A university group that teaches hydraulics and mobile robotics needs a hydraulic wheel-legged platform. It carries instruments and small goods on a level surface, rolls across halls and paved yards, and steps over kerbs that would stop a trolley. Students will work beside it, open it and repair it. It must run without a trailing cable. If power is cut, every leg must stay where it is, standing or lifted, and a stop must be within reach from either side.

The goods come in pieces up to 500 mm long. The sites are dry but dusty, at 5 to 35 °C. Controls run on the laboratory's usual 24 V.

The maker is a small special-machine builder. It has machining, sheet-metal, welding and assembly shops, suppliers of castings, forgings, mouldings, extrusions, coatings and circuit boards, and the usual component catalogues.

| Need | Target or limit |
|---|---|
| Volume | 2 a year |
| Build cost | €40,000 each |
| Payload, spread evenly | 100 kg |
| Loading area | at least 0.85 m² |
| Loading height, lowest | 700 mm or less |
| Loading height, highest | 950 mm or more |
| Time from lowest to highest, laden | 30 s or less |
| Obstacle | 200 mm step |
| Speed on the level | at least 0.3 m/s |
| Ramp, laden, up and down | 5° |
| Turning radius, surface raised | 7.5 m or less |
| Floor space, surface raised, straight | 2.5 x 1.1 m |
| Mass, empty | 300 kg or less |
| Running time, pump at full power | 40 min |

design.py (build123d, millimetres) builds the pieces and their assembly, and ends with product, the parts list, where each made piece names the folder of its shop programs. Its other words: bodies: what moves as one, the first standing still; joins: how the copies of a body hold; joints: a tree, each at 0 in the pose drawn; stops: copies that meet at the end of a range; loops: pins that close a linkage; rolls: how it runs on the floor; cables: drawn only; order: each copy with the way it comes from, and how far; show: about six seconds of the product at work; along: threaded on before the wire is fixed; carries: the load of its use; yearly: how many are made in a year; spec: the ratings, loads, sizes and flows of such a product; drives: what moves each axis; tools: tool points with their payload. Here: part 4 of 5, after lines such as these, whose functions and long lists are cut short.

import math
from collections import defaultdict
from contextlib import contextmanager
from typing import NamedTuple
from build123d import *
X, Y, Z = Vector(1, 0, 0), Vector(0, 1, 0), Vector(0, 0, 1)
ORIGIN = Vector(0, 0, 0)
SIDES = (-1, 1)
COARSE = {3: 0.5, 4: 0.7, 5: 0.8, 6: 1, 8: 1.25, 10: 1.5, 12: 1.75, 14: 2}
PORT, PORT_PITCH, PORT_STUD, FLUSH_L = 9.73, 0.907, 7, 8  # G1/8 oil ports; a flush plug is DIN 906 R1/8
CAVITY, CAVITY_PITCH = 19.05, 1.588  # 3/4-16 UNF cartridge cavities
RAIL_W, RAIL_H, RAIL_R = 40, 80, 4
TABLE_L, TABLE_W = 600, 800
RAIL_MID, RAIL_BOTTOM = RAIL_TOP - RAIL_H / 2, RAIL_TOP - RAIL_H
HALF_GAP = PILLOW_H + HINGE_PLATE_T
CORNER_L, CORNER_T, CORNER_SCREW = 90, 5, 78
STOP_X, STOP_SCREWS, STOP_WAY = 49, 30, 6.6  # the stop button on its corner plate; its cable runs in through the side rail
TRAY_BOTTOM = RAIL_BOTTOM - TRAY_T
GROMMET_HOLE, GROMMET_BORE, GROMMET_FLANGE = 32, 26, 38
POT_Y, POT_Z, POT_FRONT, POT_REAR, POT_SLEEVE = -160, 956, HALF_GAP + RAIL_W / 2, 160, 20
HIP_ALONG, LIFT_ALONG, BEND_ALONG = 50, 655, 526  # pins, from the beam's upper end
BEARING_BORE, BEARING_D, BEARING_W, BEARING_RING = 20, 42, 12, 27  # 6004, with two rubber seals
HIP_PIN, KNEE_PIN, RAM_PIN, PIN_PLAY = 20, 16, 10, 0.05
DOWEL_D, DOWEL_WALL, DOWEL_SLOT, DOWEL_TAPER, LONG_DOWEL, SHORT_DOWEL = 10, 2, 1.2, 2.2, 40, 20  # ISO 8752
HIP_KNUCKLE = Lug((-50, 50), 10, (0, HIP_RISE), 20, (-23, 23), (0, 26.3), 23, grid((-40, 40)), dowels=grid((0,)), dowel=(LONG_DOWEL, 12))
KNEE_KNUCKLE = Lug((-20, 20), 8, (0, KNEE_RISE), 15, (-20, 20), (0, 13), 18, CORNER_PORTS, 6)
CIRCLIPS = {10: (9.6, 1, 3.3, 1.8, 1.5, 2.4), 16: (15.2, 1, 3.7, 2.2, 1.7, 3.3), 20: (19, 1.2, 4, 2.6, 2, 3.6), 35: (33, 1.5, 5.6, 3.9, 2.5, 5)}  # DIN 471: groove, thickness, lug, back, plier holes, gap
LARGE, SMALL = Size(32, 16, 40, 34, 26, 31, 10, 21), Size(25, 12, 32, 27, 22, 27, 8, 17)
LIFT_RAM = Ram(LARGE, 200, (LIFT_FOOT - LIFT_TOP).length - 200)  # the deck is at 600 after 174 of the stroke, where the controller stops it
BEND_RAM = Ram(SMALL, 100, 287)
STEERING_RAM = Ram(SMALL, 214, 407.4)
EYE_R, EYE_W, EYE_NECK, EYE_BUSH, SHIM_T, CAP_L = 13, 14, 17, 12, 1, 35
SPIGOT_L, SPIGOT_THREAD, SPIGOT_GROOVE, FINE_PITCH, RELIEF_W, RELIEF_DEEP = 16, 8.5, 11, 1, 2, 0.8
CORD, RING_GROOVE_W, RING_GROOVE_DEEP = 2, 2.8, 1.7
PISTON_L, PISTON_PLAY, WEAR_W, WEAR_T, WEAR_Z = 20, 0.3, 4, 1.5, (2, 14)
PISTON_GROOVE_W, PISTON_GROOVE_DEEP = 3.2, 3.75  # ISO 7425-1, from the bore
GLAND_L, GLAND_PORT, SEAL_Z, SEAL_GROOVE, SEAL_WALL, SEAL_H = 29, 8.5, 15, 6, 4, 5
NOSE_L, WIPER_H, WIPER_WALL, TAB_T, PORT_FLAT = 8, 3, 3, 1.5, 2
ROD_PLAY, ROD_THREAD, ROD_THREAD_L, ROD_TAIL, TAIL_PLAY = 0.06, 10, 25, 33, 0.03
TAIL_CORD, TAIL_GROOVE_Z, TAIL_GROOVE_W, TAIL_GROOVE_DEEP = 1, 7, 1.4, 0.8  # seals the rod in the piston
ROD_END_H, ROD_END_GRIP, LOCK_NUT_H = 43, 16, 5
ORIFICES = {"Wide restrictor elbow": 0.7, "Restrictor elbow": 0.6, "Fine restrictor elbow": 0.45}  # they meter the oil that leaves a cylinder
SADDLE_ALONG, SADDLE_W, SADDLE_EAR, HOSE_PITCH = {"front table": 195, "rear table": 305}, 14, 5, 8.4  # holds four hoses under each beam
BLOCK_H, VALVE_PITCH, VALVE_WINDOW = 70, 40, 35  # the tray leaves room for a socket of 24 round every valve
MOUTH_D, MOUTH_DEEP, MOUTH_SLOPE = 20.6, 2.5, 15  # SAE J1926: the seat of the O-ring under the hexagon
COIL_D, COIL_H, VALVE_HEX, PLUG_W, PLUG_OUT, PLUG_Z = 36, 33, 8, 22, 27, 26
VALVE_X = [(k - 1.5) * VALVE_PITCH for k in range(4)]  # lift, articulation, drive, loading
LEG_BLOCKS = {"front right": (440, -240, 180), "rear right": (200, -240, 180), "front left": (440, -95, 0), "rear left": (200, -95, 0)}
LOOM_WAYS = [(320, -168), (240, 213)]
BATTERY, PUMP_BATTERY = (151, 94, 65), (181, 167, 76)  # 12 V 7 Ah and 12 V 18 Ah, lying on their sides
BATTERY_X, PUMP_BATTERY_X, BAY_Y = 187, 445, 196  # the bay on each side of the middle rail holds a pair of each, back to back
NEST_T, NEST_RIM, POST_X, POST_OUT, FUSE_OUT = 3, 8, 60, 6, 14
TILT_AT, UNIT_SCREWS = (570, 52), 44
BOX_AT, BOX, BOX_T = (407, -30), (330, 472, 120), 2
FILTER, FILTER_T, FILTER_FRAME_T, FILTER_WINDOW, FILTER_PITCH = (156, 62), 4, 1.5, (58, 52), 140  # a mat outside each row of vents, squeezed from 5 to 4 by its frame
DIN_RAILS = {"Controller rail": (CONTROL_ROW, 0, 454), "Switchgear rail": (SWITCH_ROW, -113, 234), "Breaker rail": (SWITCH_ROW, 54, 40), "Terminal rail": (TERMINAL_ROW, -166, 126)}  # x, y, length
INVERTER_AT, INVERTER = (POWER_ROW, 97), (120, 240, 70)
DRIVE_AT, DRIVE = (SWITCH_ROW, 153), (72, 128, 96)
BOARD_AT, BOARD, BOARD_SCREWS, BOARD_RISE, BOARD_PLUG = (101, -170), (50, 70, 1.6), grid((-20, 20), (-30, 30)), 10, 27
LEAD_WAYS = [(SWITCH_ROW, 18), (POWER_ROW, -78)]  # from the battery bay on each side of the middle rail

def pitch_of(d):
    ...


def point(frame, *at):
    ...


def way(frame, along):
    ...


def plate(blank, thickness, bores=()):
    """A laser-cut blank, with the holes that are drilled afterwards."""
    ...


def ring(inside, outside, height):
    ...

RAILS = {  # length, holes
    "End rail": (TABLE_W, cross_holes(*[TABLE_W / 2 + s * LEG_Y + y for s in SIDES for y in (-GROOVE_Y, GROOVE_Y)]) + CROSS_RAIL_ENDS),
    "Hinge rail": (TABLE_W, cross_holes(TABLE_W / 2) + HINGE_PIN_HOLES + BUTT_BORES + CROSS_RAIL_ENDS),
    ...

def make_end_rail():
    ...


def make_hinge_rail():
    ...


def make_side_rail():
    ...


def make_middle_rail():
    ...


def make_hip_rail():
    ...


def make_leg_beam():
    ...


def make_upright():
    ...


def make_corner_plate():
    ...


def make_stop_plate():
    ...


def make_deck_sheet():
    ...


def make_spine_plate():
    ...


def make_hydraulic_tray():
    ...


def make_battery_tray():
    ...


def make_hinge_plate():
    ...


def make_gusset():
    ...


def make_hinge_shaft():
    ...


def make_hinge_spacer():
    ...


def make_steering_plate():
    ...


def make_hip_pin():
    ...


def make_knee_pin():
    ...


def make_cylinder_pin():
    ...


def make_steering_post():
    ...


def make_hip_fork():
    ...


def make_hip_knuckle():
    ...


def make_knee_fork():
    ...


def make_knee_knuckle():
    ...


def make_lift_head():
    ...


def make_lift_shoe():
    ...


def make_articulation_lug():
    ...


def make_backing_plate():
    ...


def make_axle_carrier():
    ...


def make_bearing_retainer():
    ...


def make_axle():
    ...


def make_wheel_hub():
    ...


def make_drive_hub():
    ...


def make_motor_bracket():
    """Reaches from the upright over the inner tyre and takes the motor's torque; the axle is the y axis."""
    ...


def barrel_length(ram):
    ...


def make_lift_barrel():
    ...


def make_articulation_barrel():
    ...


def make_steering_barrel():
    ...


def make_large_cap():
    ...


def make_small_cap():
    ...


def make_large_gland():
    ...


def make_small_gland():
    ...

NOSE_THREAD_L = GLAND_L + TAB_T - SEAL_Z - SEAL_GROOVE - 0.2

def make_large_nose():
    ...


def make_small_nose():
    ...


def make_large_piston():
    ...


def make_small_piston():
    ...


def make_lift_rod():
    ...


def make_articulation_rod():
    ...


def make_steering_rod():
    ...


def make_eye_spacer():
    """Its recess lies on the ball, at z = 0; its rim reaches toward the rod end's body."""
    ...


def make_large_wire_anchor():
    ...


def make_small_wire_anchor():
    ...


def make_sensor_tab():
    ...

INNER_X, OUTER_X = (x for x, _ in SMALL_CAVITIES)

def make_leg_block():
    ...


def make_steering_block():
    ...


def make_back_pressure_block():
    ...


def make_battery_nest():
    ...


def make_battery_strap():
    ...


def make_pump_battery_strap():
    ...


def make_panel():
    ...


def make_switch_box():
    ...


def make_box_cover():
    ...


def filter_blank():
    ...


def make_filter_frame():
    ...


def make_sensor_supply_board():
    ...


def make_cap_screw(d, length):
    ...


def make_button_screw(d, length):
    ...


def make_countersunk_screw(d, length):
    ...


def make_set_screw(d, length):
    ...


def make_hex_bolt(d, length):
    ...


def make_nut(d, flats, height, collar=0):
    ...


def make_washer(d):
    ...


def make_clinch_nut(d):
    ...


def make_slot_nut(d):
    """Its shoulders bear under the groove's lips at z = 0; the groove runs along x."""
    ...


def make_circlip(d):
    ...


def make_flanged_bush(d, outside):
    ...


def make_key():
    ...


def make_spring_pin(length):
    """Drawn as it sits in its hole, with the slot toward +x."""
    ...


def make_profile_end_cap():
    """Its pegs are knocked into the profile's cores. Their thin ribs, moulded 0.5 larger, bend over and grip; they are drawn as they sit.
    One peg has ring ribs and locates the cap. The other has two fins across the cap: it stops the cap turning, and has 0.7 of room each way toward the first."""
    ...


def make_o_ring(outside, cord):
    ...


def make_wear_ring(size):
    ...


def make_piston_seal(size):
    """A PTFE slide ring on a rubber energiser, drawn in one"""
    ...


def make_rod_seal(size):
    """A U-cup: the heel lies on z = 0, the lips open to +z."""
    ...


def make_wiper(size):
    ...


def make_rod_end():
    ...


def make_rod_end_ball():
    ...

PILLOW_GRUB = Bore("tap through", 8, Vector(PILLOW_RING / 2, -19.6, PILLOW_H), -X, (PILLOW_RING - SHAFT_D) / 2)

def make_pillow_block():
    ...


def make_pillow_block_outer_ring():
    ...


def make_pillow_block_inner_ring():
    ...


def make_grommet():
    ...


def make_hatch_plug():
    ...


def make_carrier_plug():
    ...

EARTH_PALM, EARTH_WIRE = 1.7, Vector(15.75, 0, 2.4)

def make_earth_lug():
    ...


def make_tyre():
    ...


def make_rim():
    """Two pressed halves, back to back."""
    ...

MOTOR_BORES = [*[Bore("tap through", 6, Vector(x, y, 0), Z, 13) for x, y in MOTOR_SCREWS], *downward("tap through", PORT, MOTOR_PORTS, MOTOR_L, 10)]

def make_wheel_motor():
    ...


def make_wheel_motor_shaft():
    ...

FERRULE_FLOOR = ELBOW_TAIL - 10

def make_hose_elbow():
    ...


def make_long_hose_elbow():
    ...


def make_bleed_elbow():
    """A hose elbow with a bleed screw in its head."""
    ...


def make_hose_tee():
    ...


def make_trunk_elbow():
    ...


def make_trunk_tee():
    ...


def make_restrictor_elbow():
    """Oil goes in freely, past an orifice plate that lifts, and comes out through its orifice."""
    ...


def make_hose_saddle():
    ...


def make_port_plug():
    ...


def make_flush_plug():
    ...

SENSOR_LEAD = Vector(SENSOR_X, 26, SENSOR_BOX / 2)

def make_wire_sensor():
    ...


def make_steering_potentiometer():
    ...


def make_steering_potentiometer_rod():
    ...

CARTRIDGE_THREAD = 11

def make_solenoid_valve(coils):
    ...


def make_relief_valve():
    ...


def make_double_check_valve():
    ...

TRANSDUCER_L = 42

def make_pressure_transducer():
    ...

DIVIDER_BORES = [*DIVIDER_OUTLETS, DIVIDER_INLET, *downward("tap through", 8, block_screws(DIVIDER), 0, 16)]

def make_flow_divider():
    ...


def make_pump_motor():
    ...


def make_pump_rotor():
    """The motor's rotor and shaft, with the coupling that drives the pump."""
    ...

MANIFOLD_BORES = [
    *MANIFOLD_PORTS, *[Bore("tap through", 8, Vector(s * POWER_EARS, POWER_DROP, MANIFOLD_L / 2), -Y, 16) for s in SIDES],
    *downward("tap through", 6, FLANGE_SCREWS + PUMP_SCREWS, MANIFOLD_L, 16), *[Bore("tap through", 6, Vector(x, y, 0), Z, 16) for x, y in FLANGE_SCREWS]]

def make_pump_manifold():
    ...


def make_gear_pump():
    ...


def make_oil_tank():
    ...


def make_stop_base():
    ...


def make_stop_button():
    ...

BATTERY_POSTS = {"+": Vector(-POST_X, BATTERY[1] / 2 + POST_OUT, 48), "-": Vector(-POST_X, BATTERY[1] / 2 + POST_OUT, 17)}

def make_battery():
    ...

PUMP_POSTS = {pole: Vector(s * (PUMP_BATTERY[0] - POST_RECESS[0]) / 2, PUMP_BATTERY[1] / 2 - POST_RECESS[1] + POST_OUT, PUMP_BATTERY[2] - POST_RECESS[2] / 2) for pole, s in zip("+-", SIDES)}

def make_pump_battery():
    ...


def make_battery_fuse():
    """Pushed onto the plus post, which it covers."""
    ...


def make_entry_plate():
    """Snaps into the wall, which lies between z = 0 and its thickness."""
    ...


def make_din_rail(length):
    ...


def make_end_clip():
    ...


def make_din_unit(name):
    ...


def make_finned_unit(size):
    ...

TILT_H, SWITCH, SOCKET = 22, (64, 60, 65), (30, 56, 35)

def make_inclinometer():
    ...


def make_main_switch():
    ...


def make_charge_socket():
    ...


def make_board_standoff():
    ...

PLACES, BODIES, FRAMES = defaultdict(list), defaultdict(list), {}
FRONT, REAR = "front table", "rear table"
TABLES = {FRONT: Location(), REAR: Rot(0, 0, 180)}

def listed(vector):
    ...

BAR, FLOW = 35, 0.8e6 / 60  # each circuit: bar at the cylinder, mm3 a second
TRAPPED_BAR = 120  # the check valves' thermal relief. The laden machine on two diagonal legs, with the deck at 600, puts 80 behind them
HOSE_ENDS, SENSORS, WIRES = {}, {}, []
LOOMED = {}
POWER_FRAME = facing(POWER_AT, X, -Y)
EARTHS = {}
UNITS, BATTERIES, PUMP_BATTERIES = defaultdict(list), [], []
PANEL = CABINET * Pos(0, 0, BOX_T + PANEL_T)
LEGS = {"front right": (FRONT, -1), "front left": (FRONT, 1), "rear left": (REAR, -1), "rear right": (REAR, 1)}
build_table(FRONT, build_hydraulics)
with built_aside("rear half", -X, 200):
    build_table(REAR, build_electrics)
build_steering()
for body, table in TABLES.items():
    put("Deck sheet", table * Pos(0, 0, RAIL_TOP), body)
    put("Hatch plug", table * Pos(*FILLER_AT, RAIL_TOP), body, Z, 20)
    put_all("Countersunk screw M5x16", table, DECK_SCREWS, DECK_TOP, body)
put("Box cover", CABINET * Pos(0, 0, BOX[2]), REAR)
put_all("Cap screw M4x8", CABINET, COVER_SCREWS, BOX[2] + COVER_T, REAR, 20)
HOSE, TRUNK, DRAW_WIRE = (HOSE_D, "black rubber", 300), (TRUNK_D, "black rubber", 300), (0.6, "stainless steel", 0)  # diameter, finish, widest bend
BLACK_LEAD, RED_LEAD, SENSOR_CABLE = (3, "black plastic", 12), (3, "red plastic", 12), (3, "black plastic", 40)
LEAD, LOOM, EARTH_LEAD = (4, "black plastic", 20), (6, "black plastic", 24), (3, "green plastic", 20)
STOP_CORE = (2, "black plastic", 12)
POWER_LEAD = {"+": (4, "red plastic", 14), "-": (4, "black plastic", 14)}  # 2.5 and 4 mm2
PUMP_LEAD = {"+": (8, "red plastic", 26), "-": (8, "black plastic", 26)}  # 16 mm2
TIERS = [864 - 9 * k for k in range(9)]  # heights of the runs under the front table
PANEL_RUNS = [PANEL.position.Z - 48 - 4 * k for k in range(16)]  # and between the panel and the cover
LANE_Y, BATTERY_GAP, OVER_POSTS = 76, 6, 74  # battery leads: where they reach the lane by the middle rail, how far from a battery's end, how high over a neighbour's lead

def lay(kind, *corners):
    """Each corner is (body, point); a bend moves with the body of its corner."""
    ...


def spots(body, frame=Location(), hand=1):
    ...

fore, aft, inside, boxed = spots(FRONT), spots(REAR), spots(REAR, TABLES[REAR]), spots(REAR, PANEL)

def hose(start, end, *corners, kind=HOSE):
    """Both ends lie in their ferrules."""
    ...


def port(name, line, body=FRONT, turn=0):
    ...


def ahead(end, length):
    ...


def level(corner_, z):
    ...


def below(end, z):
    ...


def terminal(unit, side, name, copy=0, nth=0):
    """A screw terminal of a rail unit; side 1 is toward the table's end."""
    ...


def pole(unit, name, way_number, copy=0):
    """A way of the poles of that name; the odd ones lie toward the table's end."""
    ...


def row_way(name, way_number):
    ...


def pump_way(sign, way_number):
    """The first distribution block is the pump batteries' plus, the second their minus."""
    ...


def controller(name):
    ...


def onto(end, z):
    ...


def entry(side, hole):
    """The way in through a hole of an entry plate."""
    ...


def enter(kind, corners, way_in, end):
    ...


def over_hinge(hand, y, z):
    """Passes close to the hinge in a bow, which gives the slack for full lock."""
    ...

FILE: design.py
def route_leg(name):
    table, side = LEGS[name]
    hand, front = (1 if "left" in name else -1), table == FRONT
    partner = name.replace("front", "rear") if front else name.replace("rear", "front")
    leg, beam = spots(table, FRAMES[name], -side), spots(name + " beam", FRAMES[name + " beam"], -side)  # y is inboard
    foot, lane = spots(name + " upright", FRAMES[name], -side), spots(REAR, hand=hand)
    bow = spots(name + " beam", FRAMES[name], -side)  # the wheel motor's hoses hang from the beam's saddle and rise with it
    lift, bend = (spots(f"{name} {kind} barrel", FRAMES[f"{name} {kind}"], s * side) for kind, s in (("lift", 1), ("articulation", -1)))
    ends = [port(f"{name} {kind}", line, f"{name} {body}") for kind, body in (("lift", "lift barrel"), ("articulation", "articulation barrel"), ("drive", "upright")) for line in "AB"]
    valves = [port(f"{block} {kind} valve", line) for block, kind in ((name, "lift"), (partner, "articulation"), (name, "drive")) for line in "AB"]
    if (front, hand) == (True, -1):
        loops = [leg(720, 76, 960), leg(705, 70, 765), leg(570, 70, 775)], [leg(705, 60, 975), leg(680, 56, 805), leg(570, 56, 822)]
    else:
        loops = [leg(672, 72, 945), leg(650, 72, 815), leg(560, 75, 795)], [leg(700, 58, 975), leg(640, 58, 800), leg(560, 62, 790)]
    tied = SADDLE_ALONG[table] - 45  # where the hoses leave the beam

    def saddle(start, across, layer):
        return [beam(along, HOSE_PITCH * (across - 0.5), -RAIL_W / 2 - HOSE_PITCH * (layer + 0.5)) for along in (start, SADDLE_ALONG[table] + 8, SADDLE_ALONG[table] - 8, tied)]

    ways = [
        [ahead(ends[0], 28), *loops[0]],
        [lift(34, 0, 130), lift(34, 30, 85), *loops[1]],
        [ahead(ends[2], 25), beam(tied + 175 + 50 * front, -38, -52 - 22 * front), *saddle(tied + 90, 0, 0)],
        [ahead(ends[3], 30), bend(75, 10, 40), beam(tied + 190 + 50 * front, -45, -62 - 30 * front), *saddle(tied + 90, 1, 0)]]
    for end, k in zip(ends[4:], (0, 1)[::side]):
        if front:
            sag = [foot(935 + 10 * k, 200, 335 + 10 * k), bow(700 + 45 * hand + 14 * k, 10 * k - 30, 410 + 14 * k)]
        else:
            sag = [foot(905 + 10 * k, 170, 390 + 10 * k), bow(730 + 12 * k, 30 + 10 * k, 490 + 6 * k)]
        sag += [bow(612 + 9 * k, 10 * k - 30, 630)] * (front and hand < 0)
        ways.append([below(end, 275 + 12 * k), *sag, *saddle(tied + 100 + front * (20 + 50 * hand), k, 1)])
    for k, (end, valve, corners) in enumerate(zip(ends, valves, ways)):
        z = TIERS[HOSE_TIERS[name][k]]
        if front and hand < 0:
            corners += [leg(500, 45 + 9 * k, 808 - 9 * k), leg(575 + 4 * k, 150 + 9 * k, 812 - 9 * k)] * (k > 1)
        elif front:
            corners += [beam(tied - 25 + 3 * k, 60, -RAIL_W / 2 - 4 * k - 4), leg(550, 170, 925 - 14 * k), leg(565, 310, 965 - 18 * k)] if k > 1 else [leg(500, 150, z - 15)]
        else:
            rise = 925 - 9 * k
            corners += [leg(430, 5 + 7 * k, 770 + 8 * (k < 2)), lane(-345, 290, rise), lane(-150, 282, rise), lane(-130, 135, rise - 40), lane(-5, 130, rise - 120)]
            corners += [fore(125, 135 * hand, z), fore(150, 230, z), fore(290, 170, z), fore(270, -10, z)] if hand > 0 else [fore(125, -125, z), fore(230, -90, z)]
        hose(end, valve, *corners, below(valve, z), *[below(valve, 860)] * (k in (0, 3)))  # these two first clear the elbow under them

    for k, kind in enumerate(("lift", "articulation")):
        sensor = spots(f"{name} {kind} rod", SENSORS[f"{name} {kind}"])
        s = side if k == 0 else -side  # 1 where the lead leaves inboard
        start = [sensor(*SENSOR_LEAD), sensor(*(SENSOR_LEAD + Y * 14))]
        if k == 0:
            start += [beam(LIFT_ALONG - 55, 46 * s, 30), beam(LIFT_ALONG - 70, 46 * s, 0), beam(LIFT_ALONG - 95, 33 * s, 0)]
        else:
            start += [bend(115, 34 * s, 250), bend(42, 30 * s, 170), beam(BEND_ALONG - 30, 47 * s, -30), beam(BEND_ALONG - 50, 46 * s, 0), beam(BEND_ALONG - 75, 33 * s, 0)]
        start += [beam(tied + 40, 33 * s, 0), beam(tied + 15, 46 * s, 0), beam(tied - 10, 46 * s, -40)]  # it lies in the beam's side groove
        number = 2 * (hand > 0) + k - 2
        if front:
            way_in = entry(1, number + 2)
            corners = [leg(500, 150, 812 + 4 * k), fore(430, 0, 810 + 4 * k)] if hand > 0 else [leg(430, 90, 780 + 5 * k)]
            corners += to_inputs(number + 2)
        else:
            way_in = entry(hand, 10 * (hand > 0) + 2 * k)
            corners = [leg(430, 50 + 4 * k, 770), leg(350, 66, 862 + 5 * k), leg(200, 60, 868 + 5 * k)]  # tied to the hoses
        enter(SENSOR_CABLE, start + corners, way_in, terminal("Analogue module", -1 if front else 1, number, 1))


def to_inputs(lane):
    """The way of the sensor leads from the front table to the switch box."""
    y, z = 104 + 4.5 * (lane % 3), TIERS[2] + 4.5 * (lane // 3)
    return [fore(330, y, z), fore(90, y, z), aft(-40, y, z - 75)]


HOSE_TIERS = {"front right": (4, 5, 7, 8, 3, 6), "front left": (3, 6, 3, 5, 0, 1), "rear right": (4, 3, 5, 5, 0, 6), "rear left": (4, 3, 6, 7, 8, 8)}
for name in LEGS:
    route_leg(name)
for moving, outlet, fixed, hook in WIRES:
    lay(DRAW_WIRE, (moving, outlet.position), (fixed, hook.position))


def route_supply():
    pump = port("pump", "P")
    hose(pump, port("divider", "P"), ahead(pump, 60), fore(592, 20, 835), below(port("divider", "P"), 835), kind=TRUNK)
    for k, block in enumerate(("rear right", "front right", "rear left", "front left", "steering")):
        outlet, inlet = port("divider", k), port(block + " block", "P")
        z = TIERS[2 + k]
        hose(outlet, inlet, ahead(outlet, 26), level(ahead(outlet, 26), z), *[fore(500, 170, z)] * (block == "steering"), level(ahead(inlet, 14), z), ahead(inlet, 14))
    for k, block in enumerate(LEGS):
        outlet, inlet = port(block + " block", "T"), port("back pressure " + block, "T")
        z = TIERS[4 + k]
        hose(outlet, inlet, below(outlet, z), *[fore(280, -60, z)] * (block == "rear right"), below(inlet, z))
    for block, turn, corners in (("back pressure", 0, (fore(470, 200, TIERS[5]),)), ("steering", 180, ())):
        outlet, inlet = port(block + " block", "T"), port("pump", "T", turn=turn)
        hose(outlet, inlet, below(outlet, TIERS[5]), *corners, level(ahead(inlet, 45), TIERS[3]), ahead(inlet, 45), kind=TRUNK)


def route_steering():
    """Each valve port feeds the full side of one cylinder and the rod side of the other."""
    for k, line in enumerate("AB"):
        near, far = port("steering valve", line, turn=180), port("steering valve", line)
        left, right = port("left steering", "BA"[k], "left steering barrel"), port("right steering", line, "right steering barrel")
        z = TIERS[k]
        hose(near, left, ahead(near, 30), level(ahead(near, 30), z), *[fore(110, 210, z), fore(20, 250, z)] * (k == 0), *[aft(-40, 190, z), aft(-150, 330, z)] * k, below(left, z))
        hose(far, right, ahead(far, 26), level(ahead(far, 26), z - 45), fore(235, -110, z - 45), fore(110, -200, z - 18),
             *[aft(-40, -190, z), aft(-150, -330, z)] * (k == 0), below(right, z))


route_supply()
route_steering()


def plug(block, x, y):
    return FRONT, point(LOOMED[block], x, math.copysign(abs(y) + PLUG_OUT, y) if y else -PLUG_OUT, PLUG_Z)


def route_looms():
    """One loom to each block, from plug to plug."""
    row, z = VALVE_PITCH / 2, TRAY_BOTTOM + PLUG_Z
    outputs = {"front right": ("Large output module", 2, 0), "front left": ("Large output module", -2, 0), "rear right": ("Output module", 0, 1), "rear left": ("Output module", 0, 0)}
    for k, (block, (unit, number, copy)) in enumerate(outputs.items()):
        (x, y, turn), slot = LEG_BLOCKS[block], LOOM_WAYS[0]
        outward = math.copysign(1, x - slot[0]) * (-1 if turn else 1)  # the block's end away from the slot
        face = outward * PLUG_W / 2
        order = VALVE_X[::-int(outward)]
        lay(LOOM, plug(block, VALVE_X[2] + face, row), plug(block, 91 * outward, row), plug(block, 91 * outward, -row), plug(block, order[0] + face, -row))
        for a, b in zip(order, order[1:]):
            lay(LOOM, plug(block, a - face, -row), plug(block, b + face, -row))
        chain = [plug(block, order[-1] - face, -row), plug(block, -88 * outward, -row)]
        drop = fore(slot[0] + math.copysign(6, x - slot[0]), slot[1] + math.copysign(6, y - slot[1]), z)
        tier = 884 - 7 * k
        enter(LOOM, [*chain, drop, level(drop, tier), fore(260, slot[1], tier), *over_hinge(-1, 165, tier + 28)], entry(-1, 2 * k + 1), terminal(unit, 1, number, copy))
    for k, (block, s) in enumerate((("steering", 1), ("back pressure", -1))):
        drop, tier = fore(LOOM_WAYS[1][0] - 6 * s, LOOM_WAYS[1][1] - 4, z), 858 - 5 * k
        corners = [plug(block, INNER_X + s * PLUG_W / 2, 0), plug(block, INNER_X + 24 * s, 0), drop, level(drop, tier), *to_inputs(10 + k)[1:]]
        enter(LEAD, corners, entry(1, 8 + k), controller(block))


def through_tray(way_number, slot):
    """Over one of eight places in a grommet of the battery tray."""
    return REAR, point(PANEL * Pos(*LEAD_WAYS[way_number]) * Rot(0, 0, 22.5 + 45 * slot), GROMMET_BORE / 3, 0, 0)


def route_sensors():
    for k, block in enumerate(LEGS):
        tip = FRONT, point(SENSORS[block + " pressure"], 0, 0, TRANSDUCER_L)
        enter(BLACK_LEAD, [tip, level(tip, 835), *[fore(300, -30, 835)] * (tip[1].X < 300), *to_inputs(4 + k)], entry(1, 4 + k), terminal("Analogue module", 1, k - 2, 2))
    pot = spots("potentiometer", FRAMES["potentiometer"])
    enter(BLACK_LEAD, [pot(9, 0, 24), pot(45, 0, 24), inside(140, 100, 890)], entry(-1, 8), terminal("Analogue module", -1, 0, 2))
    drop, z, run = through_tray(1, 1), RAIL_BOTTOM + 16, PANEL_RUNS[12]
    lay(LEAD, inside(TILT_AT[0] - 18, TILT_AT[1] - 8, z), level(drop, z), level(drop, run), *onto(terminal("Analogue module", 1, 0), run))
    chain = {FRONT: (row_way("stop link", 0), row_way("control on", 0)), REAR: (row_way("stop link", 1), row_way("stop return", 1))}  # the ends of each button's two cores
    for k, (body, table) in enumerate(TABLES.items()):
        at, x = spots(body, table), HALF_GAP + STOP_X
        corners = [at(x, -TABLE_W / 2 - CORNER_T - 1, RAIL_MID), at(x, -338, RAIL_MID), at(x, -338, 960), at(x, -300, 960)]
        corners += [fore(60, -280, 900), *over_hinge(-1, 140, 925)[1:]] if body == FRONT else [at(130, -200, 890)]
        for s, end in zip(SIDES, chain[body]):
            shift = way(table, X + Y - Z) * 0.75 * s
            outside, way_in = ([(on, p + shift) for on, p in part] for part in (corners, entry(1, 13) if k else entry(-1, 9)))
            enter(STOP_CORE, outside, way_in, end)


def off_post(frame, size, posts, sign, out):
    """From the minus post, or from the fuse on the plus post, to so far outside the battery."""
    x, y, z = posts[sign]
    return [(REAR, point(frame, x, reach, z)) for reach in (y + (FUSE_OUT - POST_OUT) * (sign == "+"), size[1] / 2 + out)]


def from_battery(number, sign):
    """An outer battery's leads reach the lane through the gap beside the pump batteries; an inner one's minus lead clears the link."""
    outer, gap = abs(BATTERIES[number].position.Y) > BAY_Y, PUMP_BATTERY_X - PUMP_BATTERY[1] - BATTERY_GAP
    corners = off_post(BATTERIES[number], BATTERY, BATTERY_POSTS, sign, BAY_Y - BATTERY[1] - LANE_Y + 12 * (sign == "-" and not outer))
    _, y, z = corners[1][1]
    return corners + [aft(-gap, y, z), aft(-gap, math.copysign(LANE_Y, y), z)] * outer


def from_pump_battery(number, sign):
    corners = off_post(PUMP_BATTERIES[number], PUMP_BATTERY, PUMP_POSTS, sign, BATTERY_GAP)
    x, y, z = corners[1][1]
    return corners + [aft(x, math.copysign(LANE_Y, y), RAIL_BOTTOM + OVER_POSTS if abs(y) > BAY_Y else z)]


def route_batteries():
    """The pump batteries in parallel; the small pair of the left bay in series for the control, that of the right bay for the valves."""
    leads = [  # start, battery, pole, place in its bay's grommet, run, end
        (from_pump_battery, 0, "+", 0, 8, pump_way("+", 2)),
        (from_pump_battery, 1, "+", 7, 4, pump_way("+", 3)),
        (from_pump_battery, 2, "+", 6, 8, pump_way("+", 0)),
        (from_pump_battery, 3, "+", 2, 5, pump_way("+", 4)),
        (from_pump_battery, 0, "-", 3, 6, pump_way("-", 2)),
        (from_pump_battery, 1, "-", 6, 4, pump_way("-", 4)),
        (from_pump_battery, 2, "-", 4, 7, pump_way("-", 1)),
        (from_pump_battery, 3, "-", 7, 2, pump_way("-", 5)),
        (from_battery, 1, "+", 4, 6, row_way("control +", 1)),
        (from_battery, 0, "-", 1, 9, row_way("control -", 3)),
        (from_battery, 2, "+", 5, 1, row_way("valves +", 2)),
        (from_battery, 3, "-", 0, 13, row_way("valves -", 3))]
    for start, number, sign, slot, run, end in leads:
        corners, drop, z = start(number, sign), through_tray(number // 2, slot), PANEL_RUNS[run]
        lay(POWER_LEAD[sign], *corners, level(drop, corners[-1][1].Z), level(drop, z), *onto(end, z))
    for outer, inner in ((1, 0), (2, 3)):
        lay(POWER_LEAD["-"], *from_battery(outer, "-"), *from_battery(inner, "+")[::-1])


def inverter(dx, end):
    return boxed(INVERTER_AT[0] + dx, INVERTER_AT[1] + end * (INVERTER[1] / 2 - 7), INVERTER[2])


def board(y):
    return boxed(BOARD_AT[0], BOARD_AT[1] + y, BOARD_RISE + BOARD[2])


BANKS = {"control": -1, "valves": 0, "pump": 1}  # each one's place on the main switch and on the charge socket


def switch(bank, out):
    return REAR, point(UNITS["Main switch"][0], SWITCH[0] / 2, 18 * BANKS[bank], 15 if out else 50)


def charger(bank, sign):
    return REAR, point(UNITS["Charge socket"][0], SOCKET[0] / 2, 18 * BANKS[bank], 12 if sign == "-" else 26)


def route_power():
    links = [  # lead, run, ends
        # pump
        (PUMP_LEAD["+"], 9, pump_way("+", 1), pole("Fuse block", "pump", 0)),
        (PUMP_LEAD["+"], 12, pole("Fuse block", "pump", 1), switch("pump", False)),
        (PUMP_LEAD["+"], 15, switch("pump", True), pole("Contactor", "pump", 1)),
        (PUMP_LEAD["+"], 15, pole("Contactor", "pump", 0), inverter(-20, -1)),
        (PUMP_LEAD["-"], 15, pump_way("-", 0), inverter(-45, -1)),
        (LOOM, 10, inverter(-20, 1), terminal("Breaker", 1, 0)),
        # valves
        (POWER_LEAD["+"], 11, row_way("valves +", 0), pole("Fuse block", "valves", 0)),
        (POWER_LEAD["+"], 12, pole("Fuse block", "valves", 1), switch("valves", False)),
        (POWER_LEAD["+"], 12, switch("valves", True), pole("Contactor", "valves", 1)),
        (POWER_LEAD["+"], 14, pole("Contactor", "valves", 0), row_way("valves on", 2)),
        (POWER_LEAD["+"], 10, row_way("valves on", 0), terminal("Large output module", 1, 0)),
        (POWER_LEAD["-"], 9, row_way("valves -", 0), terminal("Large output module", 1, -3)),
        (RED_LEAD, 7, row_way("valves on", 3), controller("relay common")),
        (BLACK_LEAD, 13, row_way("valves -", 2), controller("coil return")),
        (LOOM, 8, terminal("Large output module", -1, 0), terminal("Output module", -1, 1, 1)),
        (LOOM, 11, terminal("Output module", -1, -1, 1), terminal("Output module", -1, -1)),
        # control
        (RED_LEAD, 6, row_way("control +", 0), pole("Fuse block", "control", 0)),
        (RED_LEAD, 12, pole("Fuse block", "control", 1), switch("control", False)),
        (RED_LEAD, 10, switch("control", True), row_way("control on", 1)),
        (RED_LEAD, 9, row_way("control on", 3), controller("+")),
        (BLACK_LEAD, 9, row_way("control -", 1), controller("-")),
        (LEAD, 8, terminal("Radio module", -1, 0), controller("radio")),
        (LEAD, 10, controller("board"), board(BOARD_PLUG)),
        (LEAD, 13, board(-BOARD_PLUG), terminal("Analogue module", -1, -2)),
        (RED_LEAD, 7, terminal("Analogue module", -1, 0), terminal("Analogue module", -1, -2, 2)),
        # stop circuit
        (RED_LEAD, 13, row_way("stop return", 2), pole("Contactor", "coil", 1)),
        (BLACK_LEAD, 12, pole("Contactor", "coil", 0), row_way("control -", 0)),
        (RED_LEAD, 10, row_way("stop return", 3), controller("stop")),
        # charging
        (RED_LEAD, 5, charger("control", "+"), row_way("charge control", 1)),
        (RED_LEAD, 5, row_way("charge control", 0), row_way("control +", 3)),
        (BLACK_LEAD, 8, charger("control", "-"), row_way("control -", 2)),
        (RED_LEAD, 6, charger("valves", "+"), row_way("charge valves", 1)),
        (RED_LEAD, 4, row_way("charge valves", 0), row_way("valves +", 3)),
        (BLACK_LEAD, 7, charger("valves", "-"), row_way("valves -", 1)),
        (RED_LEAD, 7, charger("pump", "+"), row_way("charge pump", 1)),
        (RED_LEAD, 1, row_way("charge pump", 0), pump_way("+", 5)),
        (BLACK_LEAD, 4, charger("pump", "-"), pump_way("-", 3))]
    for kind, run, start, end in links:
        lay(kind, *onto(start, PANEL_RUNS[run])[::-1], *onto(end, PANEL_RUNS[run]))
    near, side, z = DRIVE_AT[1] - DRIVE[1] / 2, DRIVE_AT[0] - DRIVE[0] / 2, PANEL_RUNS[9]
    lay(LOOM, *onto(terminal("Breaker", -1, 0), z)[::-1], level(boxed(side + 8, near, 0), z))
    lay(LEAD, level(boxed(side, near + 20, 0), z), *onto(controller("drive"), z))
    motor, way_in = spots(FRONT, POWER_FRAME), entry(1, 14)
    lay(LOOM, motor(0, 95, -142), motor(0, 95, -250), fore(75, 165, 780), aft(-70, 165, 780), *way_in, (REAR, way_in[-1][1] - X * (side + BOX[0] / 2 - 30)))


def route_earth():
    for name, way_number in (("panel", 7), ("box", 2), (REAR, 6), (FRONT, 5)):
        lug, end = spots(FRONT if name == FRONT else REAR, EARTHS[name]), pole("Earth terminals", "earth", way_number)
        start = [lug(*EARTH_WIRE), lug(*(EARTH_WIRE + X * 16))]
        if name == FRONT:
            enter(EARTH_LEAD, [*start, level(start[1], 940), fore(90, 130, 900), aft(-30, 125, 810)], entry(1, 11), end)
        elif name == REAR:
            enter(EARTH_LEAD, [*start, level(start[1], 900)], entry(-1, 14), end)
        else:
            z = PANEL_RUNS[6 if name == "panel" else 4]
            lay(EARTH_LEAD, *start, *[level(start[1], z)] * (name == "panel"), *onto(end, z))


route_looms()
route_sensors()
route_batteries()
route_power()
route_earth()


def copies(name, piece):
    return [frame * piece for frame in PLACES[name]]


if __name__ == "__main__":
    assembly = Compound(children=[
        *copies("Hinge rail", make_hinge_rail()),  # Hinge rail
        *copies("Side rail", make_side_rail()),  # Side rail
        *copies("Middle rail", make_middle_rail()),  # Middle rail
        *copies("Cable sleeve", ring(4.6, STOP_WAY, CORNER_T + RAIL_W + 1)),  # Cable sleeve
        *copies("Hip rail", make_hip_rail()),  # Hip rail
        *copies("End rail", make_end_rail()),  # End rail
        *copies("Lift head", make_lift_head()),  # Lift head
        *copies("Hip fork", make_hip_fork()),  # Hip fork
        *copies("Stop plate", make_stop_plate()),  # Stop plate
        *copies("Stop base", make_stop_base()),  # Stop base
        *copies("Stop button", make_stop_button()),  # Stop button
        *copies("Corner plate", make_corner_plate()),  # Corner plate
        *copies("Steering plate", make_steering_plate()),  # Steering plate
        *copies("Steering post", make_steering_post()),  # Steering post
        *copies("Hydraulic tray", make_hydraulic_tray()),  # Hydraulic tray
        *copies("Grommet", make_grommet()),  # Grommet
        *copies("Earth lug", make_earth_lug()),  # Earth lug
        *copies("Pump manifold", make_pump_manifold()),  # Pump manifold
        *copies("Pump motor", make_pump_motor()),  # Pump motor
        *copies("Pump rotor", make_pump_rotor()),  # Pump rotor
        *copies("Gear pump", make_gear_pump()),  # Gear pump
        *copies("Oil tank", make_oil_tank()),  # Oil tank
        *copies("Hose elbow", make_hose_elbow()),  # Hose elbow
        *copies("Bleed elbow", make_bleed_elbow()),  # Bleed elbow
        *copies("Hose tee", make_hose_tee()),  # Hose tee
        *copies("Trunk elbow", make_trunk_elbow()),  # Trunk elbow
        *copies("Trunk tee", make_trunk_tee()),  # Trunk tee
        *copies("Long hose elbow", make_long_hose_elbow()),  # Long hose elbow
        *copies("Restrictor elbow", make_restrictor_elbow()),  # Restrictor elbow
        *copies("Wide restrictor elbow", make_restrictor_elbow()),  # Wide restrictor elbow
        *copies("Fine restrictor elbow", make_restrictor_elbow()),  # Fine restrictor elbow
        *copies("Leg block", make_leg_block()),  # Leg block
        *copies("Pressure transducer", make_pressure_transducer()),  # Pressure transducer
        *copies("Float centre valve", make_solenoid_valve(2)),  # Float centre valve
        *copies("Four way valve", make_solenoid_valve(2)),  # Four way valve
        *copies("Double check valve", make_double_check_valve()),  # Double check valve
        *copies("Freewheel valve", make_solenoid_valve(1)),  # Freewheel valve
        *copies("Bypass valve", make_solenoid_valve(1)),  # Bypass valve
        *copies("Relief valve", make_relief_valve()),  # Relief valve
        *copies("Steering block", make_steering_block()),  # Steering block
        *copies("Steering valve", make_solenoid_valve(2)),  # Steering valve
        *copies("Back pressure block", make_back_pressure_block()),  # Back pressure block
        *copies("Flow divider", make_flow_divider()),  # Flow divider
        *copies("Spine plate", make_spine_plate()),  # Spine plate
        *copies("Gusset", make_gusset()),  # Gusset
        *copies("Hinge plate", make_hinge_plate()),  # Hinge plate
        *copies("Pillow block", make_pillow_block()),  # Pillow block
        *copies("Pillow block outer ring", make_pillow_block_outer_ring()),  # Pillow block outer ring
        *copies("Pillow block inner ring", make_pillow_block_inner_ring()),  # Pillow block inner ring
        *copies("Leg beam", make_leg_beam()),  # Leg beam
        *copies("Hose saddle", make_hose_saddle()),  # Hose saddle
        *copies("Hip knuckle", make_hip_knuckle()),  # Hip knuckle
        *copies("Profile end cap", make_profile_end_cap()),  # Profile end cap
        *copies("Hip bush", make_flanged_bush(HIP_PIN, HIP_KNUCKLE.bore)),  # Hip bush
        *copies("Backing plate", make_backing_plate()),  # Backing plate
        *copies("Lift shoe", make_lift_shoe()),  # Lift shoe
        *copies("Articulation lug", make_articulation_lug()),  # Articulation lug
        *copies("Knee fork", make_knee_fork()),  # Knee fork
        *copies("Upright", make_upright()),  # Upright
        *copies("Axle carrier", make_axle_carrier()),  # Axle carrier
        *copies("Carrier plug", make_carrier_plug()),  # Carrier plug
        *copies("Axle", make_axle()),  # Axle
        *copies("Bearing outer ring", ring(BEARING_RING + 0.1, BEARING_D, BEARING_W)),  # Bearing outer ring
        *copies("Bearing inner ring", ring(BEARING_BORE, BEARING_RING, BEARING_W)),  # Bearing inner ring
        *copies("Bearing retainer", make_bearing_retainer()),  # Bearing retainer
        *copies("Key", make_key()),  # Key
        *copies("Wheel hub", make_wheel_hub()),  # Wheel hub
        *copies("Rim", make_rim()),  # Rim
        *copies("Tyre", make_tyre()),  # Tyre
        *copies("Drive hub", make_drive_hub()),  # Drive hub
        *copies("Motor bracket", make_motor_bracket()),  # Motor bracket
        *copies("Wheel motor", make_wheel_motor()),  # Wheel motor
        *copies("Wheel motor shaft", make_wheel_motor_shaft()),  # Wheel motor shaft
        *copies("Knee knuckle", make_knee_knuckle()),  # Knee knuckle
        *copies("Knee bush", make_flanged_bush(KNEE_PIN, KNEE_KNUCKLE.bore)),  # Knee bush
        *copies("Knee pin", make_knee_pin()),  # Knee pin
        *copies("Articulation barrel", make_articulation_barrel()),  # Articulation barrel
        *copies("Articulation rod", make_articulation_rod()),  # Articulation rod
        *copies("Small tail ring", make_o_ring(SMALL.piston_thread, TAIL_CORD)),  # Small tail ring
        *copies("Small piston", make_small_piston()),  # Small piston
        *copies("Small piston seal", make_piston_seal(SMALL)),  # Small piston seal
        *copies("Small O-ring", make_o_ring(SMALL.bore, CORD)),  # Small O-ring
        *copies("Small wear ring", make_wear_ring(SMALL)),  # Small wear ring
        *copies("Small cap", make_small_cap()),  # Small cap
        *copies("Eye bush", ring(RAM_PIN, EYE_BUSH, 12)),  # Eye bush
        *copies("Small gland", make_small_gland()),  # Small gland
        *copies("Small rod seal", make_rod_seal(SMALL)),  # Small rod seal
        *copies("Small wire anchor", make_small_wire_anchor()),  # Small wire anchor
        *copies("Small nose", make_small_nose()),  # Small nose
        *copies("Small wiper", make_wiper(SMALL)),  # Small wiper
        *copies("Sensor tab", make_sensor_tab()),  # Sensor tab
        *copies("Draw wire sensor", make_wire_sensor()),  # Draw wire sensor
        *copies("Rod end", make_rod_end()),  # Rod end
        *copies("Rod end ball", make_rod_end_ball()),  # Rod end ball
        *copies("Eye shim", ring(RAM_PIN + 0.1, 16, SHIM_T)),  # Eye shim
        *copies("Eye spacer", make_eye_spacer()),  # Eye spacer
        *copies("Cylinder pin", make_cylinder_pin()),  # Cylinder pin
        *copies("Hip pin", make_hip_pin()),  # Hip pin
        *copies("Lift barrel", make_lift_barrel()),  # Lift barrel
        *copies("Lift rod", make_lift_rod()),  # Lift rod
        *copies("Large tail ring", make_o_ring(LARGE.piston_thread, TAIL_CORD)),  # Large tail ring
        *copies("Large piston", make_large_piston()),  # Large piston
        *copies("Large piston seal", make_piston_seal(LARGE)),  # Large piston seal
        *copies("Large O-ring", make_o_ring(LARGE.bore, CORD)),  # Large O-ring
        *copies("Large wear ring", make_wear_ring(LARGE)),  # Large wear ring
        *copies("Large cap", make_large_cap()),  # Large cap
        *copies("Large gland", make_large_gland()),  # Large gland
        *copies("Large rod seal", make_rod_seal(LARGE)),  # Large rod seal
        *copies("Large wire anchor", make_large_wire_anchor()),  # Large wire anchor
        *copies("Large nose", make_large_nose()),  # Large nose
        *copies("Large wiper", make_wiper(LARGE)),  # Large wiper
        *copies("Battery tray", make_battery_tray()),  # Battery tray
        *copies("Main switch", make_main_switch()),  # Main switch
        *copies("Inclinometer", make_inclinometer()),  # Inclinometer
        *copies("Panel", make_panel()),  # Panel
        *copies("Controller rail", make_din_rail(DIN_RAILS["Controller rail"][2])),  # Controller rail
        *copies("End clip", make_end_clip()),  # End clip
        *copies("Controller", make_din_unit("Controller")),  # Controller
        *copies("Analogue module", make_din_unit("Analogue module")),  # Analogue module
        *copies("Large output module", make_din_unit("Large output module")),  # Large output module
        *copies("Output module", make_din_unit("Output module")),  # Output module
        *copies("Switchgear rail", make_din_rail(DIN_RAILS["Switchgear rail"][2])),  # Switchgear rail
        *copies("Breaker rail", make_din_rail(DIN_RAILS["Breaker rail"][2])),  # Breaker rail
        *copies("Terminal rail", make_din_rail(DIN_RAILS["Terminal rail"][2])),  # Terminal rail
        *copies("Breaker", make_din_unit("Breaker")),  # Breaker
        *copies("Fuse block", make_din_unit("Fuse block")),  # Fuse block
        *copies("Contactor", make_din_unit("Contactor")),  # Contactor
        *copies("Distribution block", make_din_unit("Distribution block")),  # Distribution block
        *copies("Earth terminals", make_din_unit("Earth terminals")),  # Earth terminals
        *copies("Terminal row", make_din_unit("Terminal row")),  # Terminal row
        *copies("Radio module", make_din_unit("Radio module")),  # Radio module
        *copies("Charge socket", make_charge_socket()),  # Charge socket
        *copies("Inverter", make_finned_unit(INVERTER)),  # Inverter
        *copies("Frequency drive", make_finned_unit(DRIVE)),  # Frequency drive
        *copies("Board standoff", make_board_standoff()),  # Board standoff
        *copies("Sensor supply board", make_sensor_supply_board()),  # Sensor supply board
        *copies("Switch box", make_switch_box()),  # Switch box
        *copies("Box cover", make_box_cover()),  # Box cover
        *copies("Entry plate", make_entry_plate()),  # Entry plate
        *copies("Filter mat", plate(filter_blank(), FILTER_T)),  # Filter mat
        *copies("Filter frame", make_filter_frame()),  # Filter frame
        *copies("Battery nest", make_battery_nest()),  # Battery nest
        *copies("Battery", make_battery()),  # Battery
        *copies("Pump battery", make_pump_battery()),  # Pump battery
        *copies("Battery fuse", make_battery_fuse()),  # Battery fuse
        *copies("Battery strap", make_battery_strap()),  # Battery strap
        *copies("Pump battery strap", make_pump_battery_strap()),  # Pump battery strap
        *copies("Hinge shaft", make_hinge_shaft()),  # Hinge shaft
        *copies("Hinge spacer", make_hinge_spacer()),  # Hinge spacer
        *copies("Steering barrel", make_steering_barrel()),  # Steering barrel
        *copies("Steering rod", make_steering_rod()),  # Steering rod
        *copies("Gland shim", ring(SMALL.nose_thread + 0.1, 30, TAB_T)),  # Gland shim
        *copies("Steering potentiometer", make_steering_potentiometer()),  # Steering potentiometer
        *copies("Steering potentiometer rod", make_steering_potentiometer_rod()),  # Steering potentiometer rod
        *copies("Pivot sleeve", ring(5.3, 8, POT_SLEEVE)),  # Pivot sleeve
        *copies("Deck sheet", make_deck_sheet()),  # Deck sheet
        *copies("Hatch plug", make_hatch_plug()),  # Hatch plug
        *copies("Button screw M5x25", make_button_screw(5, 25)),  # Button screw M5x25
        *copies("Button screw M8x16", make_button_screw(8, 16)),  # Button screw M8x16
        *copies("Cap screw M3x8", make_cap_screw(3, 8)),  # Cap screw M3x8
        *copies("Cap screw M4x6", make_cap_screw(4, 6)),  # Cap screw M4x6
        *copies("Cap screw M4x8", make_cap_screw(4, 8)),  # Cap screw M4x8
        *copies("Cap screw M4x10", make_cap_screw(4, 10)),  # Cap screw M4x10
        *copies("Cap screw M5x8", make_cap_screw(5, 8)),  # Cap screw M5x8
        *copies("Cap screw M5x10", make_cap_screw(5, 10)),  # Cap screw M5x10
        *copies("Cap screw M5x12", make_cap_screw(5, 12)),  # Cap screw M5x12
        *copies("Cap screw M5x16", make_cap_screw(5, 16)),  # Cap screw M5x16
        *copies("Cap screw M6x16", make_cap_screw(6, 16)),  # Cap screw M6x16
        *copies("Cap screw M6x20", make_cap_screw(6, 20)),  # Cap screw M6x20
        *copies("Cap screw M6x25", make_cap_screw(6, 25)),  # Cap screw M6x25
        *copies("Cap screw M6x80", make_cap_screw(6, 80)),  # Cap screw M6x80
        *copies("Cap screw M8x16", make_cap_screw(8, 16)),  # Cap screw M8x16
        *copies("Cap screw M8x20", make_cap_screw(8, 20)),  # Cap screw M8x20
        *copies("Cap screw M8x25", make_cap_screw(8, 25)),  # Cap screw M8x25
        *copies("Cap screw M8x40", make_cap_screw(8, 40)),  # Cap screw M8x40
        *copies("Cap screw M8x60", make_cap_screw(8, 60)),  # Cap screw M8x60
        *copies("Cap screw M8x65", make_cap_screw(8, 65)),  # Cap screw M8x65
        *copies("Cap screw M8x90", make_cap_screw(8, 90)),  # Cap screw M8x90
        *copies("Circlip 10", make_circlip(10)),  # Circlip 10
        *copies("Circlip 16", make_circlip(16)),  # Circlip 16
        *copies("Circlip 20", make_circlip(20)),  # Circlip 20
        *copies("Circlip 35", make_circlip(35)),  # Circlip 35
        *copies("Clinch nut M4", make_clinch_nut(4)),  # Clinch nut M4
        *copies("Clinch nut M5", make_clinch_nut(5)),  # Clinch nut M5
        *copies("Countersunk screw M4x16", make_countersunk_screw(4, 16)),  # Countersunk screw M4x16
        *copies("Countersunk screw M5x16", make_countersunk_screw(5, 16)),  # Countersunk screw M5x16
        *copies("Countersunk screw M8x20", make_countersunk_screw(8, 20)),  # Countersunk screw M8x20
        *copies("Hex bolt M8x12", make_hex_bolt(8, 12)),  # Hex bolt M8x12
        *copies("Hex bolt M14x35", make_hex_bolt(14, 35)),  # Hex bolt M14x35
        *copies("Jam nut M10", make_nut(10, 16, LOCK_NUT_H)),  # Jam nut M10
        *copies("Locking nut M8", make_nut(8, 13, 6.8, 2.4)),  # Locking nut M8
        *copies("Locking nut M10", make_nut(10, 16, 8.4, 3)),  # Locking nut M10
        *copies("Locking nut M12", make_nut(12, 18, 10.8, 3.6)),  # Locking nut M12
        *copies("Port plug", make_port_plug()),  # Port plug
        *copies("Flush plug", make_flush_plug()),  # Flush plug
        *copies("Set screw M6x6", make_set_screw(6, 6)),  # Set screw M6x6
        *copies("Set screw M6x8", make_set_screw(6, 8)),  # Set screw M6x8
        *copies("Set screw M8x6", make_set_screw(8, 6)),  # Set screw M8x6

        *copies("Slot nut M5", make_slot_nut(5)),  # Slot nut M5
        *copies("Slot nut M8", make_slot_nut(8)),  # Slot nut M8
        *copies("Spring pin 10x20", make_spring_pin(SHORT_DOWEL)),  # Spring pin 10x20
        *copies("Spring pin 10x40", make_spring_pin(LONG_DOWEL)),  # Spring pin 10x40
        *copies("Washer M4", make_washer(4)),  # Washer M4
        *copies("Washer M5", make_washer(5)),  # Washer M5
        *copies("Washer M12", make_washer(12)),  # Washer M12
        *copies("Washer M14", make_washer(14)),  # Washer M14
    ])


def made(material, finish, *names, **more):
    return {name: {"folder": name.lower().replace(" ", "_"), "material": material, "finish": finish, **more} for name in names}


def bought(what, material, finish, grams, **more):
    return {"bought": what, "material": material, "finish": finish, "grams": grams, **more}


def thread(male, d, pitch, start, end):
    return {"male": male, "d": d, "pitch": pitch, "from": listed(start), "to": listed(end)}


def tapped(bores):
    return [thread(False, b.d, pitch_of(b.d), b.at, b.at + b.along * b.depth) for b in bores if b.kind.startswith("tap")]


def fine(male, d, z0, z1):
    return thread(male, d, FINE_PITCH, Z * z0, Z * z1)


def barrel_threads(ram):
    length, depth = barrel_length(ram), SPIGOT_THREAD + 1
    return [fine(False, ram.size.thread, 0, depth), fine(False, ram.size.thread, length, length - depth)]


def cylinder_pieces(bore, size):
    seals = f"{size.rod} x {size.rod + 2 * SEAL_WALL} x {SEAL_H}"
    return {
        **made("steel C45", BLACK_STEEL, f"{bore} cap", threads=[fine(True, size.thread, CAP_L + RELIEF_W, CAP_L + SPIGOT_THREAD)]),
        **made("steel C45", BLACK_STEEL, f"{bore} gland", threads=[fine(True, size.thread, -RELIEF_W, -SPIGOT_THREAD), fine(False, size.nose_thread, GLAND_L, SEAL_Z + SEAL_GROOVE)]),
        **made("cast iron", BLACK_STEEL, f"{bore} nose", threads=[fine(True, size.nose_thread, -RELIEF_W, -NOSE_THREAD_L)]),
        **made(ALUMINIUM, "aluminium", f"{bore} piston"),
        **made(STAINLESS, "stainless steel", f"{bore} wire anchor"),
        f"{bore} O-ring": {"bought": f"ORING {size.bore - 2 * CORD}x{CORD}", "material": "rubber NBR"},
        f"{bore} tail ring": {"bought": f"ORING {size.piston_thread - 2 * TAIL_CORD}x{TAIL_CORD}", "material": "rubber NBR"},
        f"{bore} piston seal": bought(f"compact piston seal {size.bore} x {size.bore - 2 * PISTON_GROOVE_DEEP} x {PISTON_GROOVE_W}, PTFE slide ring on an energiser, 400 bar", "rubber NBR", "black rubber", 1.3),
        f"{bore} wear ring": bought(f"split piston guide ring {size.bore} x {WEAR_W} x {WEAR_T}", "PTFE", "brown plastic", 1, flexible=True),
        f"{bore} rod seal": bought(f"hydraulic rod seal {seals}, u-cup, 400 bar", "rubber NBR", "blue", 1.2),
        f"{bore} wiper": bought(f"rod wiper {size.rod} x {size.rod + 2 * WIPER_WALL}, press-in", "rubber NBR", "black rubber", 1)}


def standard(name):
    kind, _, size = name.rpartition(" ")
    return {"bought": f"{STANDARDS[kind]} {size}", "finish": BLACK_STEEL if kind in ("Cap screw", "Button screw") else "zinc steel"}


def valve(what, ports, finish, grams):
    return bought(f"{what}, 3/4-16 UNF cartridge for the {ports}-port size 08 cavity", "steel", finish, grams, threads=[thread(True, CAVITY, CAVITY_PITCH, Z * -MOUTH_DEEP, Z * -CARTRIDGE_THREAD)])


ALUMINIUM, SHEET, STAINLESS, STEEL = "aluminium 6061-T6", "aluminium 5052-H32", "stainless steel 304", "mild steel S235"
BLACK_STEEL, BLACK_ALUMINIUM, YELLOW_ZINC = "blackened steel", "#1b1b1e anodised", "#b9a765 zinc steel"
STANDARDS = {"Cap screw": "ISO4762", "Button screw": "ISO7380", "Countersunk screw": "ISO10642", "Hex bolt": "ISO4017", "Set screw": "ISO4026",
             "Jam nut": "ISO4035", "Locking nut": "ISO7040", "Washer": "ISO7089", "Clinch nut": "CLINCH"}
PORT_THREAD = [thread(True, PORT, PORT_PITCH, ORIGIN, Z * -PORT_STUD)]
WHEEL = "pneumatic wheel 3.00-4, 260 x 80, on a two-part steel rim, 150 kg"
ORBITAL_MOTOR = "hydraulic orbital motor 32 cm3, end ports G1/8, shaft 16"
PUMP_MOTOR = "three-phase motor 230 V 370 W, 4 poles, frame 71, with power-pack flange and coupling"
PILLOW_BLOCK = "housed ball bearing, size 207, bore 35, centre height 47.6, cast foot with two slots 21 x 17 at 127"
ROD_END = "female rod end M10, right-hand, bore 10, 14 kN"
STOP_BUTTON = "emergency stop button, surface mount, 40 mm head, twist release, 2 NC"
LINED = "mild steel strip with sintered bronze and PTFE lining"
POTENTIOMETER = "linear rod potentiometer 100 mm, 10 V, with eyes"
# The relief valves are set to 42 bar at the pump (its motor's 370 W), 55 in the leg blocks, 35 in the steering block and 20 in the back pressure block.
# Raising the full load from the lowest deck, the pump runs at half speed and a leg takes 37 bar (33, and 4 for seals, hoses, valves and restrictor), or 42 with the
# load 150 off centre. The pump sees the mean of the divider's five sections, of which the steering's runs unloaded, and 5 for divider and trunk: 35 of its 42.
# The back pressure is bypassed but for driving downhill: its 20 bar then hold the four wheel motors back with 313 N, against 281 N on a ramp of 5 degrees.
# Each restrictor takes about as much as the load that leans on it, so the load can't run ahead of the feed, and the check stays open:
#   lift, cap: 35 bar at 1.07 l/min, against 33 from the laden deck; gland: 6 bar at 0.6 l/min and 3 in the return, against 9 from a hanging leg
#   articulation, gland: 37 bar at 0.62 l/min and 3 in the return, against 38 with the knee fully out; cap: 18 bar at 1.04 l/min, against 12
PAYLOAD_KG = 100


def oil_flow(line, z):
    """From a hose into its chamber of an articulation cylinder."""
    name = "front right articulation"
    return {"of": "oil", "bar": BAR, "in": listed(point(HOSE_ENDS[name, line], FERRULE_FLOOR, 0, 0)), "out": listed(point(FRAMES[name], 9, 0, z)), "bore": 2}


product = {
    "name": "Hydraulic wheel-legged mobile table",
    "yearly": 2,
    "pieces": {
        **made("aluminium 6063-T6", "aluminium", *RAILS),
        **made(STEEL, BLACK_STEEL, "Corner plate", "Stop plate", "Spine plate", "Steering plate", "Backing plate", "Motor bracket"),
        **made(SHEET, "aluminium", "Deck sheet", "Battery strap", "Pump battery strap"),
        **made(SHEET, BLACK_ALUMINIUM, "Hydraulic tray", "Battery tray", "Switch box", "Panel", "Battery nest", "Bearing retainer", "Filter frame"),
        **made(ALUMINIUM, BLACK_ALUMINIUM, "Hinge plate", "Gusset", "Hip fork", "Hip knuckle", "Knee fork", "Knee knuckle", "Lift head", "Lift shoe", "Articulation lug", "Axle carrier"),
        **made(ALUMINIUM, BLACK_ALUMINIUM, "Leg block", "Steering block", "Back pressure block"),
        **made("PP", "black plastic", "Box cover"),  # a flame-retardant grade
        **made("acetal (POM)", "black plastic", "Eye spacer"),
        **made("steel C45", "zinc steel", "Hinge shaft", "Hinge spacer", "Steering post", "Hip pin", "Knee pin", "Cylinder pin", "Wheel hub", "Drive hub"),
        **made("alloy steel 42CrMo4", "zinc steel", "Axle"),
        **made(STAINLESS, "stainless steel", "Sensor tab"),
        **made(STAINLESS, "stainless steel", "Lift barrel", threads=barrel_threads(LIFT_RAM)),
        **made(STAINLESS, "stainless steel", "Articulation barrel", threads=barrel_threads(BEND_RAM)),
        **made(STAINLESS, "stainless steel", "Steering barrel", threads=barrel_threads(STEERING_RAM)),
        **made("steel C45", "chrome", "Lift rod", "Articulation rod", "Steering rod"),
        **cylinder_pieces("Large", LARGE),
        **cylinder_pieces("Small", SMALL),
        **made("FR4", "green", "Sensor supply board"),
        **{name: standard(name) for name in PLACES if name.rpartition(" ")[0] in STANDARDS},
        **{f"Slot nut M{d}": bought(f"T-slot nut for profile, slot 8, M{d}, drop-in with ball, steel", "mild steel", "zinc steel", 13,
                                    threads=[thread(False, d, COARSE[d], Z * 1.2, Z * -6.4)]) for d in (5, 8)},
        **{f"Circlip {d}": bought(f"shaft circlip DIN 471 {d} x {thick}, groove {seat} x {thick + 0.1:g}", "spring steel", BLACK_STEEL, grams, flexible=True)
           for (d, (seat, thick, *_)), grams in zip(CIRCLIPS.items(), (0.43, 0.76, 1.3, 4))},
        **{f"Spring pin {DOWEL_D}x{length}": bought(f"slotted spring pin ISO 8752 {DOWEL_D} x {length}, heavy duty, 70.16 kN", "spring steel", "oiled spring steel", round(0.37 * length, 1))
           for length in (SHORT_DOWEL, LONG_DOWEL)},
        "Profile end cap": bought("end cap for profile 40 x 80, slot 8, a plug with two ribbed pegs", "polyethylene", "black plastic", 12),
        "Pivot sleeve": bought("steel distance tube 5.3 x 8 x 20", "steel", "zinc steel", 4.4),
        "Eye shim": bought("shim ring 10 x 16 x 1, steel, DIN 988", "steel", "bright steel", 1),
        "Board standoff": bought("hexagon standoff M3 x 10, male-female, brass", "brass", "brass", 2,
                                 threads=[thread(True, 3, 0.5, ORIGIN, Z * -6), thread(False, 3, 0.5, Z * BOARD_RISE, Z * 3)]),
        "Key": bought("parallel key DIN6885 A 5 x 5 x 25, steel C45", "steel C45", "bright steel", 4.7),
        "Gland shim": bought("shim ring DIN 988 22 x 30 x 1.5", "steel", BLACK_STEEL, 4),
        "Hip bush": bought("flanged composite bush 20 x 23 x 21.5, flange 30", LINED, "tin-plated steel", 19.6),
        "Knee bush": bought("flanged composite bush 16 x 18 x 12, flange 24", LINED, "tin-plated steel", 6.3),
        "Eye bush": bought("wrapped composite bush 10 x 12 x 12", LINED, "tin-plated steel", 3.1),
        "Bearing inner ring": {"bought": "BEARING 6004"},
        "Bearing outer ring": {"bought": "BEARING 6004"},
        "Pillow block": bought(PILLOW_BLOCK, "cast iron", "#1d2a26 paint", 1120),
        "Pillow block outer ring": bought(PILLOW_BLOCK, "bearing steel 100Cr6", "bright steel", 264),
        "Pillow block inner ring": bought(PILLOW_BLOCK, "bearing steel 100Cr6", "bright steel", 216, threads=tapped([PILLOW_GRUB])),
        "Rod end": bought(ROD_END, "steel", BLACK_STEEL, 55, threads=[thread(False, ROD_THREAD, 1.5, Z * -ROD_END_H, Z * (20 - ROD_END_H))]),
        "Rod end ball": bought(ROD_END, "bearing steel", "chrome", 17),
        "Tyre": bought(WHEEL, "rubber", "black rubber", 1080),
        "Rim": bought(WHEEL, "steel", "zinc steel", 520),
        "Wheel motor": bought(ORBITAL_MOTOR, "cast iron", "#1c2226 paint", 2050, threads=tapped(MOTOR_BORES)),
        "Wheel motor shaft": bought(ORBITAL_MOTOR, "steel", "bright steel", 265),
        "Hose elbow": bought("swivel elbow G1/8 with sealing ring and crimped hose end DN4, 250 bar", "steel", YELLOW_ZINC, 35, threads=PORT_THREAD),
        "Bleed elbow": bought("swivel elbow G1/8 with bleed screw, sealing ring and crimped hose end DN4, 250 bar", "steel", YELLOW_ZINC, 37, threads=PORT_THREAD),
        "Hose tee": bought("swivel tee G1/8 with sealing ring and two crimped hose ends DN4, 250 bar", "steel", YELLOW_ZINC, 55, threads=PORT_THREAD),
        "Trunk elbow": bought("swivel elbow G1/8 with sealing ring and crimped hose end DN6, 250 bar", "steel", YELLOW_ZINC, 48, threads=PORT_THREAD),
        "Trunk tee": bought("swivel tee G1/8 with sealing ring and two crimped hose ends DN6, 250 bar", "steel", YELLOW_ZINC, 78, threads=PORT_THREAD),
        "Long hose elbow": bought("swivel elbow G1/8 with sealing ring, stand pipe and crimped hose end DN4, 250 bar", "steel", YELLOW_ZINC, 51, threads=PORT_THREAD),
        **{name: bought(f"swivel elbow G1/8 with one-way restrictor {orifice}, sealing ring and crimped hose end DN4, 250 bar", "steel", YELLOW_ZINC, 36, threads=PORT_THREAD)
           for name, orifice in ORIFICES.items()},
        "Flush plug": bought("headless plug, R1/8 x 8, set with thread sealant", "steel", "black steel", 3.6, threads=[thread(True, PORT, PORT_PITCH, ORIGIN, Z * -FLUSH_L)]),
        "Carrier plug": bought("push-in rubber plug for a 14 mm hole, head 17", "rubber", "black rubber", 1),
        "Hatch plug": bought("blind rubber grommet for a 60 mm hole, 5 mm panel", "rubber NBR", "black rubber", 13),
        "Hose saddle": bought("saddle clamp for four hoses of 8, two ears", "pa6", "black plastic", 6),
        "Port plug": bought("screw plug DIN908 G1/8 with seal, steel, hexagon socket 5", "steel", "zinc steel", 6, threads=PORT_THREAD),
        "Float centre valve": valve("solenoid valve 4/3, centre with A and B to tank, two coils 24 V 17 W", 4, "black paint", 420),
        "Four way valve": valve("solenoid valve 4/3, closed centre, two coils 24 V 17 W", 4, "black paint", 420),
        "Steering valve": valve("solenoid valve 4/3, tandem centre, two coils 24 V 17 W", 4, "black paint", 420),
        "Bypass valve": valve("solenoid valve 2/2, normally open, coil 24 V 17 W", 2, "black paint", 250),
        "Freewheel valve": valve("solenoid valve 2/2, normally closed both ways, coil 24 V 17 W", 2, "black paint", 250),
        "Relief valve": valve("relief valve 15 to 70 bar, side inlet", 2, "zinc steel", 130),
        "Double check valve": valve(f"double pilot-operated check valve 3:1 with thermal relief {TRAPPED_BAR} bar", 4, "zinc steel", 110),
        "Flow divider": bought("gear flow divider, 5 sections of 0.8 l/min", "aluminium", "dark grey paint", 1800, threads=tapped(DIVIDER_BORES)),
        "Pump motor": bought(PUMP_MOTOR, "aluminium", "#22343a paint", 4050),
        "Pump rotor": bought(PUMP_MOTOR, "steel", "bright steel", 1950),
        "Pump manifold": bought("power-pack centre manifold with check valve and relief valve 42 bar", "aluminium", "dark grey paint", 1400, threads=tapped(MANIFOLD_BORES)),
        "Gear pump": bought("external gear pump 3.2 cm3 with suction filter", "aluminium", "aluminium", 800),
